**Product**

A wooden desk box with a hinged lid, for dip pens and a bottle of ink. It is sold through stationers and gift shops to people who write by hand and want their tools in one place.

**Volume and cost**
- 2,000 a year, in batches of a few hundred
- Works cost: 20 dollars at most

**What it holds**
- Four dip pens, up to 190 mm long and 12 mm thick, tapered at the ends; or two pens 16 mm thick
- One bottle, 50 mm square and up to 60 mm high, with a cap up to 30 mm across
- Spare nibs and blotters, in a space at least 15 mm high
- Whatever holds the pens and the bottle lifts out for cleaning

**Size**
- At most 340 x 115 x 105 mm when shut, fittings included
- At most 1.1 kg empty
- At least 10 mm of finger room under its edge on a flat desk

**Use**
- The lid stays open by itself, and the empty box does not tip
- When shut, no gap at the seam is wider than 0.5 mm
- When latched, the front of the lid lifts 2 mm at most
- One finger opens the latch, with 5 N at most
- A small padlock with a 4 mm shackle can secure it
- The pens' holder stays seated when the box is carried about the house

**Loads**
- 50 N from books or a leaning hand, anywhere on the shut lid
- 5 N of pens
- The filled, latched box picked up by its lid: 20 N

**Environment**
- Dry rooms, with wood at 6 to 9% moisture

**Looks**
- At home beside old writing tools
- No end grain or screw heads visible from the front or from above

# The design

**Fitting pens and bottle into 115 mm of depth**

1. **Pens and bottle stand in line.** Side by side, a 62.5 mm bottle holder, a 32 mm pen tray, gaps, two 12 mm walls and two 7 mm overhangs need about 135 mm of depth; 115 is allowed. With the tray above the bottle, feet, base, holder floor, bottle, tray and top add up to about 113 mm, against 105. In line, a 202.25 mm tray and a 62.5 mm holder with three gaps of 0.75 mm fill a cavity of 267 x 64 mm. The box is then 305 mm long.

2. **The heights follow from the bottle.** Feet of 12 mm give the finger room. Above them come a 9 mm base, a 43 mm body, a 20 mm lid frame and a top of 7 mm with a 1.5 mm raised field: 92.5 mm in all. A bottle has 58 mm under the flat of the top. A hollow 40 mm across and 4 mm deep takes the cap and makes that 62 mm, so the box need not grow.

**A carcase that shows no joints in front**

3. **Walls are 12 mm thick.** Walls of 18 mm round the same cavity, with the larger panels they need, would add about 0.38 litre of wood, or 0.26 kg. That takes the box to about 1.2 kg, over the limit.

4. **The long walls run through at the corners.** Rebates 5 mm deep take the ends and leave 7 mm of wood to cover them. Dovetails would cost more work and could show end grain in front. The rebate is one straight router cut.

5. **Walls are acacia, stained walnut-dark; top and base are teak.** Teak moves little with moisture, which suits the two widest pieces. Both panels overhang the walls by 7 mm, as a grip for the fingers and as cover for the hinge knuckles, which stand out 3.5 mm. Only their long edges are rounded above, since rounded short edges would show end grain from above. A 1 mm step on each panel fits between the walls and locates the frame.

**A lid that must not bind**

6. **Bought stop hinges are screwed to the rear face.** Plain butts would need a chain or stay, in the way of the parts that lift out. The hinges stop at 100 degrees. The lid's centre of mass lies about 46 mm in front of the pin and 18 mm above it, so past about 70 degrees the lid falls back and stays open.

7. **The lid's back and ends are 0.4 mm short.** The lid rests on its front rim and its hinges. If the back rim stood 0.1 mm proud at its inner edge, 14 mm from the axis, it would hold the front open by about 0.6 mm. The price is a fine gap at the back and ends.

**A hasp that stays where it is put**

8. **A hasp and staple close the box.** A magnet or ball catch takes no padlock. The staple's 6.4 mm eye leaves 5.6 mm in front of the flap for the 4 mm shackle.

9. **Eyes and staple are split pins of flat brass wire.** A screwed plate would show screw heads. The legs pass through the wall and are spread in grooves inside, below the surface, so the tray slides past them.

10. **Friction holds the flap.** A loose flap would drop onto the staple as the lid comes down. The eyes are wrapped to a 1.92 mm bore and spring open on a 2 mm pin. The flap's roll grips the pin and turns with it. The flap weighs about 4.5 g, with its centre 13 mm below the pin. That is only 0.6 N mm, so little grip is needed.

11. **The slot sets the lift.** It is 9.8 mm long, round a ring 8.8 mm high. The flap lies behind the ring's widest point, where the ring's half-height is 3.6 mm. The lid therefore lifts 4.9 - 3.6 = 1.3 mm.

**Parts that lift out**

12. **The pen tray rests on two rails** 21 mm high, which leave a space 54 mm wide below it for nibs. Its two channels are 192 x 25.25 mm and 16 mm deep. Two keepers in the lid stop 1.5 mm above the tray, so it stays seated when carried.

13. **The inkwell box stands on the floor** between an end wall and the rails' ends, so it stays in place with the tray out. Its rim stands 6 mm above the body as a grip, and is bevelled to lead the lid on.

**Making 2,000 a year for 20 dollars**

- Walls, rails and keepers: sawn from planed strip against a stop. Body walls share one section. Long walls are then rebated on the router and drilled in a jig, except for the hinges' pilots.
- Top and base: routed from board, with the grain lengthwise.
- Feet: sawn 25 mm square from offcuts, one shape for all four corners. Being square, they can all be set with the grain along the box; feet turned by 90 degrees from corner to corner would show end grain in front.
- Tray: routed from a block, with round inside corners.
- Inkwell box: four like sides from bevelled strip, with a plywood floor.
- Flap: laser-cut and curled from 0.91 mm C260 brass. At this volume a blanking die has too few pieces to pay for it.
- Pin and knobs: C360 rod, cut and turned. The knobs carry no load and are set in retaining compound.
- Bought: two hinges and 18 brass screws. Steel could rust and stain the wood.

**Assembly, with the hasp last**

1. Stain the acacia and plywood pieces and wax all the wood, keeping glue faces bare.
2. Glue the body frame together on the base, and drive six screws from below.
3. Glue and screw on the feet, with their grain along the box; glue in the rails.
4. Drive in the staple and spread its tails.
5. Glue up the inkwell box; drop it and the tray in.
6. Glue the lid frame upside down on the top, upper edges flush, so that the front rim stands 0.4 mm proud. Add the keepers.
7. Lay the lid on the body, with a 0.4 mm shim under its back rim. Drill the hinges' pilots through the leaves, with a bush to centre the drill, and screw on the hinges.
8. Push the flap and eyes onto the pin, set the knobs, and drive the eyes into the lid front. Open the lid and spread their tails.
9. Check for binding and rocking.

**Check against the brief**

- Pens: met; 192 mm channels, two 12 mm pens or one 16 mm pen in each.
- Bottle: met; 52.5 mm square pocket, 62 mm high under the hollow.
- Space for nibs: met, 21 mm high.
- Lift-out holders: met.
- Size: met; 305 x 102.9 x 92.5 mm. The staple stands 0.9 mm beyond the moulding.
- Mass: met; 1.32 litres of wood at about 0.68 kg per litre, plus brass, gives 0.93 kg.
- Finger room: met, 12 mm.
- Lid stays open, box stands: met. The open lid, 0.3 kg, hangs 27 mm behind the rear feet's edge; the empty body, 0.5 kg, lies 44 mm in front of it.
- Seam: missed at worst. It is shut in front and nominally 0.4 mm elsewhere. With pilots drilled in a jig, high ones and drying wood could open the back to an estimated 0.6 to 0.75 mm. They are therefore drilled through the leaves with the lid on its shim, which adds time at assembly. Drying from 9 to 6% still takes about 0.15 mm off the 19.6 mm of wood between the hinges' upper and lower screws, and so opens the back to about 0.55 mm. Before release, the relief must be made smaller than 0.4 mm, which the model still has. How small it can be before the lid binds has to be worked out.
- Latched lift: met, 1.3 mm.
- Latch force: to be tested. The estimate is 2 N, but the eyes' grip will vary, and once it wears off the flap hangs by its weight.
- Padlock: met.
- Tray when carried: met; it can rise 1.5 mm in the middle, or about 2.5 mm at one end.
- 50 N on the lid: to be tested. At a rear corner one hinge takes 50 x (152 + 95)/190 = 65 N, or 33 N a screw; over 2 x 9 mm of wood that is 1.8 MPa, and about 7 MPa at the mouth of the hole. Such wood bears about 50 MPa under a thin screw, so this is safe. Over the cap hollow only 5.5 mm of teak remains. If a 40 mm strip there carried it all, it would see about 4 MPa across the grain, where hardwoods break at about 4 to 7 MPa. Before release, the stress has to be worked out for the whole panel; if it stays near that, the hollow must be made shallower, for which the bottle leaves just under 2 mm.
- 5 N of pens: met. In the finger gap, a 50 mm strip of the 4 mm floor sees 0.5 MPa across the grain, against at least 4 MPa at breaking.
- 20 N lift by the lid: met. With all of it on the hasp, the eyes' legs are worst, at about 40 MPa; soft C260 yields at about 75 MPa or more.
- Looks: missed in part. No screw head shows from the front or from above. The top's square short edges show no end grain from above, and the feet show none in front. A trace of it does show in front, at the eased corners of the walls and the rounded ones of top and base. Before release, the buyer must be asked whether these traces, which the model still has, may stay.
- Moisture: to be tested. The ends are glued across the grain of top and base, which may move about 0.5 mm.
- Cost: not costed; whether the works cost keeps to 20 dollars has to be worked out before release. Shared strip, rebated corners, surface hinges and the absence of dies serve it.

The seam keeps out most dust but does not hold spilt ink.

design.py (build123d, millimetres) builds the pieces and their assembly, and ends with product, the parts list, where each made piece names the folder of its shop programs. Its other words: bodies: what moves as one, the first standing still; joins: how the copies of a body hold; joints: a tree, each at 0 in the pose drawn; after: joints that move first; holds_by: the pair that keeps a setting, or hand, or load; lifts_off: kept on by its weight, or free to be pulled out; stops: copies that meet at the end of a range; order: each copy with the way it comes from, and how far; show: about six seconds of the product at work; set: formed after fitting; comes_out: pulls right out; carries: the load of its use; yearly: how many are made in a year; spec: the ratings, loads, sizes and flows of such a product.

FILE: design.py
"""Hardwood pen box with a hinged lid, a brass hasp, a pen tray and an inkwell box."""
from math import acos, asin, copysign, cos, degrees, pi, radians, sin

from build123d import *


# Carcase
LENGTH, WIDTH = 305, 102
OVERHANG = 7
WALL = 12
FOOT_H, BASE_H, BODY_H, LID_H, TOP_H = 12, 9, 43, 20, 7
SEAM_EASE, CORNER_EASE = 0.5, 0.8
RELIEF = 0.4  # the lid's back and ends clear the body, so that it shuts on its front rim and never binds
REBATE = 5  # depth of the corner rebates
TONGUE, TONGUE_PLAY = 1, 0.3  # the rebated panels reach so far in between the walls
EDGE_R, UNDER_R, CORNER_R = 6, 1, 3
BORDER, STEP = 10, 1.5
FOOT_W, FOOT_X, FOOT_Y = 25, 131, 32
BODY_L, BODY_W = LENGTH - 2 * OVERHANG, WIDTH - 2 * OVERHANG
INSIDE_L, INSIDE_W = BODY_L - 2 * WALL, BODY_W - 2 * WALL
TONGUE_L, TONGUE_W = INSIDE_L - 2 * TONGUE_PLAY, INSIDE_W - 2 * TONGUE_PLAY
FIELD_L, FIELD_W = LENGTH - 2 * BORDER, WIDTH - 2 * BORDER
END_L = INSIDE_W + 2 * REBATE
RELIEVED_H = LID_H - RELIEF
FLOOR_Z = FOOT_H + BASE_H + TONGUE
SEAM_Z = FOOT_H + BASE_H + BODY_H

# Pen tray, its rails, and the keepers in the lid that hold it on them when the box is carried
INSERT_PLAY, INSERT_WALL = 0.75, 4
INSERT_W = INSIDE_W - 2 * INSERT_PLAY
TRAY_L, TRAY_H, TRAY_SUNK = INSIDE_L - INSERT_W - 3 * INSERT_PLAY, 20, 1
TRAY_X = (TRAY_L - INSIDE_L) / 2 + INSERT_PLAY
CHANNEL_L, CHANNEL_W, SCOOP_L = 192, (INSERT_W - 3 * INSERT_WALL) / 2, 50
CHANNEL_PITCH = CHANNEL_W + INSERT_WALL
POCKET_R, COVE_R = 6.5, 3
RAIL_L, RAIL_T, RAIL_H = TRAY_L + INSERT_PLAY, 5, SEAM_Z - TRAY_SUNK - TRAY_H - FLOOR_Z
KEEPER_L, KEEPER_SUNK = 36, 0.5
KEEPER_H = LID_H - TONGUE - KEEPER_SUNK

# Inkwell box, whose rim stands above the body's as a grip, and the hollow in the top for a bottle's cap
INKWELL_WALL, INKWELL_REBATE, INKWELL_FLOOR, FLOOR_PLAY = 5, 2, 3, 0.15
INKWELL_GRIP, INKWELL_EASE = 6, 1
INKWELL_H, INKWELL_X = SEAM_Z + INKWELL_GRIP - FLOOR_Z, (INSIDE_L - INSERT_W) / 2 - INSERT_PLAY
INKWELL_LIP = INKWELL_WALL - INKWELL_REBATE
INKWELL_SIDE_L, INKWELL_FLOOR_W = INSERT_W - INKWELL_LIP, INSERT_W - 2 * (INKWELL_LIP + FLOOR_PLAY)
INKWELL_BEVEL = [(INKWELL_EASE, INKWELL_H), (0, INKWELL_H - 2 * INKWELL_EASE)]
INKWELL_SECTION = [(0, 0), (INKWELL_WALL, 0), (INKWELL_WALL, INKWELL_H), *INKWELL_BEVEL]
CAP_D, CAP_DEPTH = 40, 4

# Hasp; drops are measured down from its pin
PIN_D, PIN_OUT, PIN_UP = 2, 2.7, 9
PIN_BORE = 1.92  # roll and eyes are wrapped on a smaller mandrel, and the pin springs them open
FLAP_W, FLAP_T, FLAP_DROP = 16, 0.91, 34
ROLL_R, ROLL_ANGLE = PIN_BORE / 2, 295  # the pin is driven into the roll, and turns with it
SHOULDER_DROP, TAB_L, WAIST_W, WAIST_DROP = 8.5, 25, 10.5, 11
SLOT_W, SLOT_L, SLOT_R, SLOT_DROP = 4.2, 9.8, 0.5, 22
LIP_R, LIP_ANGLE = 4, 25  # the tongue's tip curves off the wood, for a fingertip
LIP_DROP = SLOT_DROP + SLOT_L / 2 + 2 * FLAP_T
KNOB_D, KNOB_L, KNOB_FLANK_R, KNOB_TIP_R, KNOB_X = 4.8, 5.5, 5, 1.5, 10.7
KNOB_BORE, KNOB_SEAT, PIN_LEAD = 2.05, 3, 0.3  # the knobs bear no load, and are set in retaining compound
PIN_L = 2 * (KNOB_X + KNOB_SEAT)
FLAP_LEAN = degrees(asin((PIN_OUT - ROLL_R - FLAP_T) / LIP_DROP))  # pressed home, the tongue lies on the front
HASP_OPEN = 166

# Eyes and staple are split pins of soft flat wire; their legs pass through the wall and are spread inside
EYE_W, EYE_T, EYE_FLANK, EYE_PLAY = 2, 1, 22, 0.3  # each eye springs on the pin, and so keeps the flap where it is put
EYE_X = (FLAP_W + EYE_W) / 2 + EYE_PLAY
STAPLE_W, STAPLE_T, STAPLE_FLANK, STAPLE_OUT = 2.8, 1.2, 45, 3.5
STAPLE_BORE = 6.4  # takes the 4 mm shackle of a 25 mm padlock
STAPLE_Z = PIN_UP - SLOT_DROP
WIRE_EDGE_R, LEG_GAP, CLINCH = 0.4, 0.1, 4
EYE = (EYE_W, EYE_T, PIN_BORE, EYE_FLANK, PIN_OUT)
STAPLE = (STAPLE_W, STAPLE_T, STAPLE_BORE, STAPLE_FLANK, STAPLE_OUT)

# Tight holes for the legs, the staple's seat, and the grooves in which the spread tails lie sunk
EYE_HOLE, STAPLE_HOLE, STAPLE_MOUTH = 2.5, 3.4, 6
EYE_GROOVE_L, STAPLE_GROOVE_L = 10.5, 13
GROOVE_W, GROOVE_DEPTH, GROOVE_MOUTH = 3.2, 1.5, 7.5

# Stop hinges, countersunk wood screws 2 x 10 and 2.5 x 16, and the holes for these
# The hinges' pilots are drilled at assembly, through the leaves
HINGE_X, HINGE_L, LEAF_W, LEAF_T = 95, 25, 15, 1
KNUCKLE_R, KNUCKLE_L, HINGE_PIN, HINGE_PLAY = 1.75, 9, 1.5, 0.1
LID_OPEN, STOP_L = 100, 4.5
LEAF_HOLE_PITCH, LEAF_HOLE_Z = 15, LID_H / 2
HINGE_UP = RELIEF / 2  # the knuckles are centred on the gap between the rims
PILOT_Z = LEAF_HOLE_Z - HINGE_UP
HINGE_SCREW_D, HINGE_SCREW_L, HINGE_PILOT = 2, 10, 1.4
SCREW_D, SCREW_L, SCREW_PILOT, SCREW_CLEAR, SCREW_SUNK = 2.5, 16, 1.8, 2.8, 2
SCREW_SINK = 2 * (SCREW_D + SCREW_SUNK)
TIP_ROOM = 0.5
SCREW_REACH, HINGE_REACH = SCREW_L + SCREW_SUNK + TIP_ROOM, HINGE_SCREW_L - LEAF_T + TIP_ROOM
WALL_SCREW_XS = (-105, 0, 105)
WALL_SCREWS = [(x, side * (BODY_W - WALL) / 2) for side in (-1, 1) for x in WALL_SCREW_XS]
HINGE_SCREW_XS = [x + side * LEAF_HOLE_PITCH / 2 for x in (-HINGE_X, HINGE_X) for side in (-1, 1)]
FEET = [(FOOT_X, FOOT_Y), (-FOOT_X, FOOT_Y), (-FOOT_X, -FOOT_Y), (FOOT_X, -FOOT_Y)]

STANDING = (Align.CENTER, Align.CENTER, Align.MIN)
FROM_BELOW, FROM_OUTSIDE, FROM_INSIDE = (180, 0, 0), (90, 0, 0), (-90, 0, 0)


def moulded_panel(height):
    """A board with quarter-round long edges, blunt corners and an eased lower edge; its ends show no grain from above."""
    with BuildPart() as panel:
        with BuildSketch():
            RectangleRounded(LENGTH, WIDTH, CORNER_R)
        extrude(amount=height)
        fillet(panel.edges().group_by(Axis.Z)[0], UNDER_R)
        with BuildPart(mode=Mode.INTERSECT) as moulding:
            Box(LENGTH, WIDTH, height, align=STANDING)
            fillet(moulding.edges().group_by(Axis.Z)[-1].filter_by(Axis.X), EDGE_R)
    return panel.part


def make_top():
    # The board is glued up from strips and is drawn as one
    with BuildPart() as top:
        add(moulded_panel(TOP_H))
        with BuildSketch(Plane.XY.offset(TOP_H)):
            Rectangle(FIELD_L, FIELD_W)
        extrude(amount=STEP)
        with BuildSketch():
            Rectangle(TONGUE_L, TONGUE_W)
        extrude(amount=-TONGUE)
        with Locations(Location((INKWELL_X, 0, -TONGUE), FROM_BELOW)):
            Hole(CAP_D / 2, CAP_DEPTH)
    return top.part


def make_base():
    with BuildPart() as base:
        add(moulded_panel(BASE_H))
        with BuildSketch(Plane.XY.offset(BASE_H)):
            Rectangle(TONGUE_L, TONGUE_W)
        extrude(amount=TONGUE)
        with Locations([Location((x, y, 0), FROM_BELOW) for x, y in WALL_SCREWS]):
            CounterSinkHole(SCREW_CLEAR / 2, SCREW_SINK / 2, counter_sink_angle=90)
        with Locations([Location((x, y, 0), FROM_BELOW) for x, y in FEET]):
            Hole(SCREW_PILOT / 2, SCREW_REACH - FOOT_H)
    return base.part


def make_foot():
    with BuildPart() as foot:
        Box(FOOT_W, FOOT_W, FOOT_H, align=STANDING)
        with Locations(Location((0, 0, 0), FROM_BELOW)):
            CounterSinkHole(SCREW_CLEAR / 2, SCREW_SINK / 2, counter_sink_angle=90)
    return foot.part


def wall_section(rise):
    """Outer face on y = 0, seam on z = 0: the lid's walls rise from it, the body's fall."""
    return [(SEAM_EASE, 0), (WALL, 0), (WALL, rise), (0, rise), (0, copysign(SEAM_EASE, rise))]


def wall(length, rise):
    with BuildPart() as strip:
        with BuildSketch(Plane.YZ):
            Polygon(*wall_section(rise), align=None)
        extrude(amount=length / 2, both=True)
    return strip.part


def long_wall(rise):
    """A front or back, rebated for the ends, with eased corners."""
    with BuildPart() as board:
        with BuildSketch() as plan:
            Rectangle(BODY_L, WALL, align=(Align.CENTER, Align.MIN))
            chamfer(plan.vertices().group_by(Axis.Y)[0], CORNER_EASE)
            with Locations((0, WALL - REBATE / 2)), GridLocations(BODY_L - WALL, 0, 2, 1):
                Rectangle(WALL, REBATE, mode=Mode.SUBTRACT)
        extrude(amount=rise)
        add(wall(BODY_L, rise), mode=Mode.INTERSECT)
    return board.part


def body_wall():
    """A long wall with pilot holes for the base's screws."""
    with BuildPart() as board:
        add(long_wall(-BODY_H))
        with Locations([Location((x, WALL / 2, -BODY_H), FROM_BELOW) for x in WALL_SCREW_XS]):
            Hole(SCREW_PILOT / 2, SCREW_REACH - BASE_H)
    return board.part


def with_leg_holes(board, size, groove, places):
    """Holes for split pins; the tails lie in upright grooves, where they can neither turn nor scratch."""
    with BuildPart() as front:
        add(board)
        with Locations([Location((x, WALL, z), FROM_INSIDE) for x, z in places]):
            CounterSinkHole(size / 2, GROOVE_MOUTH / 2, counter_sink_angle=90)
        with BuildSketch(Plane.XZ.offset(-WALL)):
            with Locations(places):
                SlotCenterToCenter(groove, GROOVE_W, rotation=90)
        extrude(amount=GROOVE_DEPTH, mode=Mode.SUBTRACT)
    return front.part


def make_body_front():
    with BuildPart() as front:
        add(with_leg_holes(body_wall(), STAPLE_HOLE, STAPLE_GROOVE_L, [(0, STAPLE_Z)]))
        with Locations(Location((0, 0, STAPLE_Z), FROM_OUTSIDE)):
            CounterSinkHole(STAPLE_HOLE / 2, STAPLE_MOUTH / 2, counter_sink_angle=90)
    return front.part


def make_body_back():
    with BuildPart() as back:
        add(body_wall())
        with Locations([Location((x, 0, -PILOT_Z), FROM_OUTSIDE) for x in HINGE_SCREW_XS]):
            Hole(HINGE_PILOT / 2, HINGE_REACH)
    return back.part


def make_body_end():
    return wall(END_L, -BODY_H)


def make_lid_front():
    return with_leg_holes(long_wall(LID_H), EYE_HOLE, EYE_GROOVE_L, [(-EYE_X, PIN_UP), (EYE_X, PIN_UP)])


def make_lid_back():
    with BuildPart() as back:
        add(long_wall(RELIEVED_H))
        with Locations([Location((x, 0, PILOT_Z), FROM_OUTSIDE) for x in HINGE_SCREW_XS]):
            Hole(HINGE_PILOT / 2, HINGE_REACH)
    return back.part


def make_lid_end():
    return wall(END_L, RELIEVED_H)


def make_rail():
    with BuildPart() as rail:
        Box(RAIL_L, RAIL_T, RAIL_H, align=STANDING)
    return rail.part


def make_tray_keeper():
    with BuildPart() as keeper:
        Box(KEEPER_L, RAIL_T, KEEPER_H, align=STANDING)
    return keeper.part


def coved_hollow(length, width):
    with BuildPart() as hollow:
        with BuildSketch(Plane.XY.offset(INSERT_WALL)):
            RectangleRounded(length, width, POCKET_R)
        extrude(amount=TRAY_H)
        fillet(hollow.edges().group_by(Axis.Z)[0], COVE_R)
    return hollow.part


def make_pen_tray():
    """Two coved channels; the rib between them is the grip, and a gap in it lets the fingers at the pens."""
    channel = coved_hollow(CHANNEL_L, CHANNEL_W)
    with BuildPart() as tray:
        Box(TRAY_L, INSERT_W, TRAY_H, align=STANDING)
        fillet(tray.edges().filter_by(Axis.Z), CORNER_R)
        with GridLocations(0, CHANNEL_PITCH, 1, 2):
            add(channel, mode=Mode.SUBTRACT)
        add(coved_hollow(SCOOP_L, CHANNEL_W), mode=Mode.SUBTRACT)
        chamfer(tray.edges().group_by(Axis.Z)[-1], SEAM_EASE)
    return tray.part


def make_inkwell_side():
    """Four alike: each is rebated for the floor, and at one end for the next side."""
    with BuildPart() as side:
        with BuildSketch(Plane.YZ):
            Polygon(*INKWELL_SECTION, align=None)
        extrude(amount=INKWELL_SIDE_L)
        with Locations((0, INKWELL_LIP, 0)):
            Box(INKWELL_SIDE_L, INKWELL_REBATE, INKWELL_FLOOR, align=Align.MIN, mode=Mode.SUBTRACT)
            Box(INKWELL_WALL, INKWELL_REBATE, INKWELL_H, align=Align.MIN, mode=Mode.SUBTRACT)
        # The rim's bevel, which leads the lid on, runs round the corner
        with BuildSketch(Plane.XZ):
            Polygon(*INKWELL_BEVEL, (0, INKWELL_H), align=None)
        extrude(amount=INKWELL_WALL, both=True, mode=Mode.SUBTRACT)
    return side.part


def make_inkwell_floor():
    with BuildPart() as floor:
        Box(INKWELL_FLOOR_W, INKWELL_FLOOR_W, INKWELL_FLOOR, align=STANDING)
    return floor.part


def make_hasp_flap():
    """The pin's axis is x; the roll curls forward from the plate."""
    with BuildPart() as flap:
        with BuildLine(Plane.YZ) as path:
            plate = Line((ROLL_R + FLAP_T / 2, 0), (ROLL_R + FLAP_T / 2, -LIP_DROP))
            lip = JernArc(plate @ 1, plate % 1, LIP_R + FLAP_T / 2, -LIP_ANGLE)
            PolarLine(lip @ 1, (FLAP_DROP + (lip @ 1).Z) / cos(radians(LIP_ANGLE)), -90 - LIP_ANGLE)
        with BuildSketch():
            with Locations((0, ROLL_R + FLAP_T / 2)):
                Rectangle(2 * FLAP_W, FLAP_T)
        sweep(path=path.line)
        with BuildSketch(Plane.XZ):
            Polygon((0, 0), (0, -WAIST_DROP), (WAIST_W / 2, -WAIST_DROP),
                    (FLAP_W / 2, -SHOULDER_DROP), (FLAP_W / 2, 0), align=None)
            mirror(about=Plane.YZ)
            with Locations((0, TAB_L / 2 - FLAP_DROP)):
                SlotOverall(TAB_L, FLAP_W, rotation=90)
            with Locations((0, -SLOT_DROP)):
                RectangleRounded(SLOT_W, SLOT_L, SLOT_R, mode=Mode.SUBTRACT)
        extrude(amount=FLAP_W, both=True, mode=Mode.INTERSECT)
        revolve(flap.faces().sort_by(Axis.Z)[-1], Axis.X, ROLL_ANGLE)
    return flap.part


def make_hasp_pin():
    with BuildPart() as pin:
        Cylinder(PIN_D / 2, PIN_L)
        chamfer(pin.edges().filter_by(GeomType.CIRCLE), PIN_LEAD)
    return pin.part


def knob_profile():
    """Radius and height at which the acorn's flank starts, and at which it runs into the tip."""
    angle = acos((KNOB_FLANK_R - KNOB_D / 2) / (KNOB_FLANK_R - KNOB_TIP_R))
    blend = (KNOB_TIP_R * cos(angle), KNOB_L - KNOB_TIP_R * (1 - sin(angle)))
    return (KNOB_D / 2, blend[1] - KNOB_FLANK_R * sin(angle)), blend


def make_hasp_knob():
    flank, blend = knob_profile()
    with BuildPart() as knob:
        with BuildSketch(Plane.XZ):
            with BuildLine():
                Polyline((0, KNOB_L), (0, 0), (KNOB_D / 2, 0), flank)
                RadiusArc(flank, blend, -KNOB_FLANK_R)
                RadiusArc(blend, (0, KNOB_L), -KNOB_TIP_R)
            make_face()
        revolve()
        with Locations(Location((0, 0, 0), FROM_BELOW)):
            Hole(KNOB_BORE / 2, KNOB_SEAT)
    return knob.part


def split_pin_path(t, bore, angle, out):
    """On the wire's centre line: the radii of ring and bends, and the lengths of a flank and a leg."""
    ring, bend, a = (bore + t) / 2, 1.5 * t, radians(angle)
    flank = ((ring + bend) * cos(a) - bend - (t + LEG_GAP) / 2) / sin(a)
    leg = out + WALL - GROOVE_DEPTH - t - (ring + bend) * sin(a) - flank * cos(a)
    return ring, bend, flank, leg


def split_pin(w, t, bore, angle, out, spread=True):
    """A ring about x, whose flanks close at an angle onto two legs along y."""
    ring, bend, flank, leg = split_pin_path(t, bore, angle, out)
    with BuildPart() as pin:
        with BuildLine(Plane.YZ) as path:
            line = JernArc((-ring, 0), (0, 1), ring, -90 - angle)
            line = PolarLine(line @ 1, flank, -angle)
            line = JernArc(line @ 1, line % 1, bend, angle)
            line = PolarLine(line @ 1, leg if spread else leg + bend * pi / 2 + CLINCH, 0)
            if spread:
                line = JernArc(line @ 1, line % 1, bend, 90)
                PolarLine(line @ 1, CLINCH, 90)
        with BuildSketch():
            with Locations((0, -ring)):
                RectangleRounded(w, t, WIRE_EDGE_R)
        sweep(path=path.line)
        mirror(about=Plane.XY)
    return pin.part


def make_pin_eye():
    return split_pin(*EYE)


def make_staple():
    return split_pin(*STAPLE)


def hinge_leaf(side):
    """A drilled leaf above (1) or below (-1) a full-length knuckle about x."""
    with BuildPart() as leaf:
        with BuildSketch(Plane.YZ):
            Circle(KNUCKLE_R)
            with Locations((LEAF_T / 2 - KNUCKLE_R, side * LEAF_W / 2)):
                Rectangle(LEAF_T, LEAF_W)
        extrude(amount=HINGE_L / 2, both=True)
        with Locations(Location((0, LEAF_T - KNUCKLE_R, side * LEAF_HOLE_Z), FROM_INSIDE)):
            with GridLocations(LEAF_HOLE_PITCH, 0, 2, 1):
                CounterSinkHole(HINGE_SCREW_D / 2 + 2 * HINGE_PLAY, HINGE_SCREW_D, counter_sink_angle=90)
    return leaf.part


def make_hinge_body_leaf():
    """It carries the pin, and the lugs on which the lid's leaf comes to rest."""
    with BuildPart() as leaf:
        add(hinge_leaf(-1))
        with BuildSketch(Plane.YZ):
            with Locations(Rotation(0, 0, -LID_OPEN)), Locations((LEAF_T - KNUCKLE_R, 0)):
                Rectangle(LEAF_T, STOP_L, align=Align.MIN)
        extrude(amount=HINGE_L / 2, both=True)
        Box(KNUCKLE_L + 2 * HINGE_PLAY, LEAF_W, 2 * (KNUCKLE_R + HINGE_PLAY), mode=Mode.SUBTRACT)
        Cylinder(HINGE_PIN / 2, HINGE_L, rotation=(0, 90, 0))
    return leaf.part


def make_hinge_lid_leaf():
    with BuildPart() as leaf:
        add(hinge_leaf(1))
        with GridLocations(HINGE_L + KNUCKLE_L, 0, 2, 1):
            Box(HINGE_L, LEAF_W, 2 * (KNUCKLE_R + HINGE_PLAY), mode=Mode.SUBTRACT)
        Cylinder((HINGE_PIN + HINGE_PLAY) / 2, HINGE_L, rotation=(0, 90, 0), mode=Mode.SUBTRACT)
    return leaf.part


def make_wood_screw(d, length):
    with BuildPart() as screw:
        with BuildSketch(Plane.XZ):
            Polygon((0, 0), (0, -length), (d / 20, -length), (d / 2, 1.2 * d - length), (d / 2, -d / 2), (d, 0),
                    align=None)
        revolve()
    return screw.part

if __name__ == "__main__":
    foot, body_end, lid_end, rail = make_foot(), make_body_end(), make_lid_end(), make_rail()
    knob, eye, keeper, inkwell_side = make_hasp_knob(), make_pin_eye(), make_tray_keeper(), make_inkwell_side()
    body_leaf, lid_leaf = make_hinge_body_leaf(), make_hinge_lid_leaf()
    screw, hinge_screw = make_wood_screw(SCREW_D, SCREW_L), make_wood_screw(HINGE_SCREW_D, HINGE_SCREW_L)
    front = Location((0, -BODY_W / 2, SEAM_Z))
    back = Location((0, BODY_W / 2, SEAM_Z), (0, 0, 180))
    ends = [Location((side * BODY_L / 2, 0, SEAM_Z), (0, 0, side * 90)) for side in (-1, 1)]
    relief = Location((0, 0, RELIEF))
    rail_ys = [side * (INSIDE_W - RAIL_T) / 2 for side in (-1, 1)]
    inkwell = Location((INKWELL_X, 0, FLOOR_Z))
    inkwell_sides = [inkwell * Rotation(0, 0, 90 * k) * Location((-INSERT_W / 2, -INSERT_W / 2)) for k in range(4)]
    hinges = [Location((x, BODY_W / 2 + KNUCKLE_R, SEAM_Z + HINGE_UP)) for x in (-HINGE_X, HINGE_X)]
    leaf_holes = [back * Location((x, -LEAF_T, HINGE_UP + side * LEAF_HOLE_Z), FROM_OUTSIDE)
                  for side in (-1, 1) for x in HINGE_SCREW_XS]
    pivot = front * Location((0, -PIN_OUT, PIN_UP))
    assembly = Compound(children=[
        Location((0, 0, FOOT_H)) * make_base(),  # Base-1
        *[Location((x, y, 0)) * foot for x, y in FEET],  # Foot
        front * make_body_front(),  # Body front-1
        back * make_body_back(),  # Body back-1
        *[place * body_end for place in ends],  # Body end
        front * make_lid_front(),  # Lid front-1
        back * relief * make_lid_back(),  # Lid back-1
        *[place * relief * lid_end for place in ends],  # Lid end
        Location((0, 0, SEAM_Z + LID_H)) * make_top(),  # Top-1
        *[Location(((RAIL_L - INSIDE_L) / 2, y, FLOOR_Z)) * rail for y in rail_ys],  # Rail
        *[Location((TRAY_X, y, SEAM_Z + KEEPER_SUNK)) * keeper for y in rail_ys],  # Tray keeper
        Location((TRAY_X, 0, FLOOR_Z + RAIL_H)) * make_pen_tray(),  # Pen tray-1
        inkwell * make_inkwell_floor(),  # Inkwell floor-1
        *[place * inkwell_side for place in inkwell_sides],  # Inkwell side
        pivot * Rotation(FLAP_LEAN, 0, 0) * make_hasp_flap(),  # Hasp flap-1
        pivot * Rotation(0, 90, 0) * make_hasp_pin(),  # Hasp pin-1
        *[pivot * Location((side * KNOB_X, 0, 0), (0, side * 90, 0)) * knob for side in (-1, 1)],  # Hasp knob
        *[pivot * Location((x, 0, 0)) * eye for x in (-EYE_X, EYE_X)],  # Pin eye
        front * Location((0, -STAPLE_OUT, STAPLE_Z)) * make_staple(),  # Staple-1
        *[place * body_leaf for place in hinges],  # Hinge body leaf
        *[place * lid_leaf for place in hinges],  # Hinge lid leaf
        *[place * hinge_screw for place in leaf_holes],  # Hinge screw
        *[Location((x, y, FOOT_H + SCREW_SUNK), FROM_BELOW) * screw for x, y in WALL_SCREWS],  # Base screw
        *[Location((x, y, SCREW_SUNK), FROM_BELOW) * screw for x, y in FEET],  # Foot screw
    ])


def copies(name, last, first=1):
    return [f"{name}-{k}" for k in range(first, last + 1)]


TEAK = {"material": "teak", "finish": "#80482a teak"}
MANGO = {"material": "acacia", "finish": "#4a3026 walnut"}
FORMED_BRASS = {"material": "brass C260", "finish": "#85733f brass"}
ROD_BRASS = {"material": "brass C360", "finish": "#85733f brass"}
# A hinge is sold whole; its rolled knuckles are drawn solid, and its pin as part of one leaf
HINGE = {"bought": f"box stop hinge {HINGE_L} x {2 * LEAF_W}, {LID_OPEN} degrees", **FORMED_BRASS}
UP, DOWN, LEFT, RIGHT, FRONT, BACK = [0, 0, 1], [0, 0, -1], [-1, 0, 0], [1, 0, 0], [0, -1, 0], [0, 1, 0]

product = {
    "name": "Wooden pen box with hinged lid and brass hasp",
    "yearly": 2000,
    "pieces": {
        "Base": {"folder": "base", **TEAK},
        "Top": {"folder": "top", **TEAK},
        "Foot": {"folder": "foot", **MANGO},
        "Body front": {"folder": "body_front", **MANGO},
        "Body back": {"folder": "body_back", **MANGO},
        "Body end": {"folder": "body_end", **MANGO},
        "Lid front": {"folder": "lid_front", **MANGO},
        "Lid back": {"folder": "lid_back", **MANGO},
        "Lid end": {"folder": "lid_end", **MANGO},
        "Rail": {"folder": "rail", **MANGO},
        "Pen tray": {"folder": "pen_tray", **MANGO},
        "Tray keeper": {"folder": "tray_keeper", **MANGO},
        "Inkwell side": {"folder": "inkwell_side", **MANGO},
        "Inkwell floor": {"folder": "inkwell_floor", **MANGO, "material": "plywood"},
        "Hasp flap": {"folder": "hasp_flap", **FORMED_BRASS},
        "Hasp pin": {"folder": "hasp_pin", **ROD_BRASS},
        "Hasp knob": {"folder": "hasp_knob", **ROD_BRASS},
        "Pin eye": {"folder": "pin_eye", "set": True, **FORMED_BRASS},
        "Staple": {"folder": "staple", "set": True, **FORMED_BRASS},
        "Hinge body leaf": HINGE,
        "Hinge lid leaf": HINGE,
        "Hinge screw": {"bought": f"WOOD {HINGE_SCREW_D}x{HINGE_SCREW_L}", "material": "brass", "finish": "brass"},
        "Base screw": {"bought": f"WOOD {SCREW_D}x{SCREW_L}", "material": "brass", "finish": "brass"},
        "Foot screw": {"bought": f"WOOD {SCREW_D}x{SCREW_L}", "material": "brass", "finish": "brass"},
    },
    "bodies": {
        "box": ["Base-1"],
        "lid": ["Top-1", "Lid front-1", "Lid back-1", *copies("Lid end", 2), *copies("Tray keeper", 2),
                *copies("Pin eye", 2), *copies("Hinge lid leaf", 2), *copies("Hinge screw", 8, first=5)],
        "hasp": ["Hasp flap-1", "Hasp pin-1", *copies("Hasp knob", 2)],
        "tray": ["Pen tray-1"],
        "inkwell box": ["Inkwell floor-1", *copies("Inkwell side", 4)],
    },
    "joins": [
        *[[f"{frame} {side}-1", end, "glue"]
          for frame in ("Body", "Lid") for side in ("front", "back") for end in copies(f"{frame} end", 2)],
        *[[piece, "Base-1", "glue"]
          for piece in ["Body front-1", "Body back-1", *copies("Body end", 2), *copies("Foot", 4)]],
        *[[piece, "Top-1", "glue"] for piece in ["Lid front-1", "Lid back-1", *copies("Lid end", 2)]],
        ["Rail-1", "Body front-1", "glue"],
        ["Rail-2", "Body back-1", "glue"],
        ["Tray keeper-1", "Lid front-1", "glue"],
        ["Tray keeper-2", "Lid back-1", "glue"],
        *[[piece, "Inkwell floor-1", "glue"] for piece in copies("Inkwell side", 4)],
        *[[f"Inkwell side-{k}", f"Inkwell side-{k % 4 + 1}", "glue"] for k in range(1, 5)],
        # Staple and eyes are clinched: their tails are spread, not upset
        ["Staple-1", "Body front-1", "stake"],
        *[[piece, "Lid front-1", "stake"] for piece in copies("Pin eye", 2)],
        ["Hasp flap-1", "Hasp pin-1", "press"],
        *[[piece, "Hasp pin-1", "glue"] for piece in copies("Hasp knob", 2)],
    ],
    "joints": [
        {"name": "lid", "type": "hinge", "on": "box", "moves": "lid",
         "at": [0, BODY_W / 2 + KNUCKLE_R, SEAM_Z + HINGE_UP], "axis": LEFT, "range": [0, LID_OPEN],
         "after": {"hasp": 45}},
        {"name": "hasp", "type": "hinge", "on": "lid", "moves": "hasp",
         "at": [0, -BODY_W / 2 - PIN_OUT, SEAM_Z + PIN_UP], "axis": LEFT, "range": [0, HASP_OPEN],
         "holds_by": ["Pin eye-1", "Hasp pin-1"]},  # both eyes pinch the pin
        {"name": "tray", "type": "slide", "on": "box", "moves": "tray", "at": [0, 0, FLOOR_Z], "axis": UP,
         "range": [0, 60], "after": {"hasp": 45, "lid": LID_OPEN}, "comes_out": True, "lifts_off": True},
        {"name": "inkwell box", "type": "slide", "on": "box", "moves": "inkwell box", "at": [0, 0, FLOOR_Z],
         "axis": UP, "range": [0, 60], "after": {"hasp": 45, "lid": LID_OPEN}, "comes_out": True, "lifts_off": True},
    ],
    "stops": [
        {"joint": "lid", "at": 0, "between": ["Lid front-1", "Body front-1"]},
        {"joint": "lid", "at": LID_OPEN, "between": ["Hinge lid leaf-1", "Hinge body leaf-1"]},
        {"joint": "hasp", "at": 0, "between": ["Hasp flap-1", "Body front-1"]},
        {"joint": "hasp", "at": HASP_OPEN, "between": ["Hasp flap-1", "Top-1"]},
        {"joint": "tray", "at": 0, "between": ["Pen tray-1", "Rail-1"]},
        {"joint": "inkwell box", "at": 0, "between": ["Inkwell floor-1", "Base-1"]},
    ],
    "order": [
        {"put": ["Base-1"]},
        {"put": copies("Body end", 2), "from": UP, "travel": 30},
        {"put": ["Body front-1"], "from": FRONT, "travel": 30},
        {"put": ["Body back-1"], "from": BACK, "travel": 30},
        {"put": copies("Base screw", 6), "from": DOWN, "travel": 30},
        {"put": copies("Foot", 4), "from": DOWN, "travel": 20},
        {"put": copies("Foot screw", 4), "from": DOWN, "travel": 30},
        {"put": copies("Rail", 2), "from": UP, "travel": 50},
        {"put": ["Staple-1"], "from": FRONT, "travel": 30},
        {"group": "inkwell box", "steps": [
            {"put": ["Inkwell floor-1"]},
            *[{"put": [piece], "from": UP, "travel": 60} for piece in copies("Inkwell side", 4)]]},
        {"put": ["@inkwell box"], "from": UP, "travel": 50},
        {"put": ["Pen tray-1"], "from": UP, "travel": 50},
        {"group": "lid", "steps": [
            {"put": ["Top-1"]},
            {"put": copies("Lid end", 2), "from": DOWN, "travel": 30},
            {"put": ["Lid front-1"], "from": FRONT, "travel": 30},
            {"put": ["Lid back-1"], "from": BACK, "travel": 30},
            {"put": copies("Tray keeper", 2), "from": DOWN, "travel": 30}]},
        {"put": ["@lid"], "from": UP, "travel": 40},
        {"put": ["Hinge body leaf-1", "Hinge lid leaf-1"], "from": BACK, "travel": 20},
        {"put": ["Hinge body leaf-2", "Hinge lid leaf-2"], "from": BACK, "travel": 20},
        {"put": copies("Hinge screw", 8), "from": BACK, "travel": 20},
        {"group": "hasp", "steps": [
            {"put": ["Hasp pin-1"]},
            {"put": ["Hasp flap-1"], "from": RIGHT, "travel": 30},
            {"put": ["Pin eye-1"], "from": LEFT, "travel": 15},
            {"put": ["Pin eye-2"], "from": RIGHT, "travel": 15},
            {"put": ["Hasp knob-1"], "from": LEFT, "travel": 15},
            {"put": ["Hasp knob-2"], "from": RIGHT, "travel": 15}]},
        {"put": ["@hasp"], "from": FRONT, "travel": 30},  # the lid is then opened to spread the tails
    ],
    "show": [
        {"move": {"hasp": 60}, "seconds": 0.7},
        {"move": {"lid": LID_OPEN}, "seconds": 1.3},
        {"move": {"tray": 55, "inkwell box": 45}, "seconds": 1.1},
        {"move": {"tray": 0, "inkwell box": 0}, "seconds": 1},
        {"move": {"lid": 0}, "seconds": 1.3},
        {"move": {"hasp": 0}, "seconds": 0.6},
    ],
    "carries": [{"on": ["Top-1"], "newtons": 50}, {"on": ["Pen tray-1"], "newtons": 5}],
    "spec": {"size": [LENGTH, WIDTH, 95]},
}
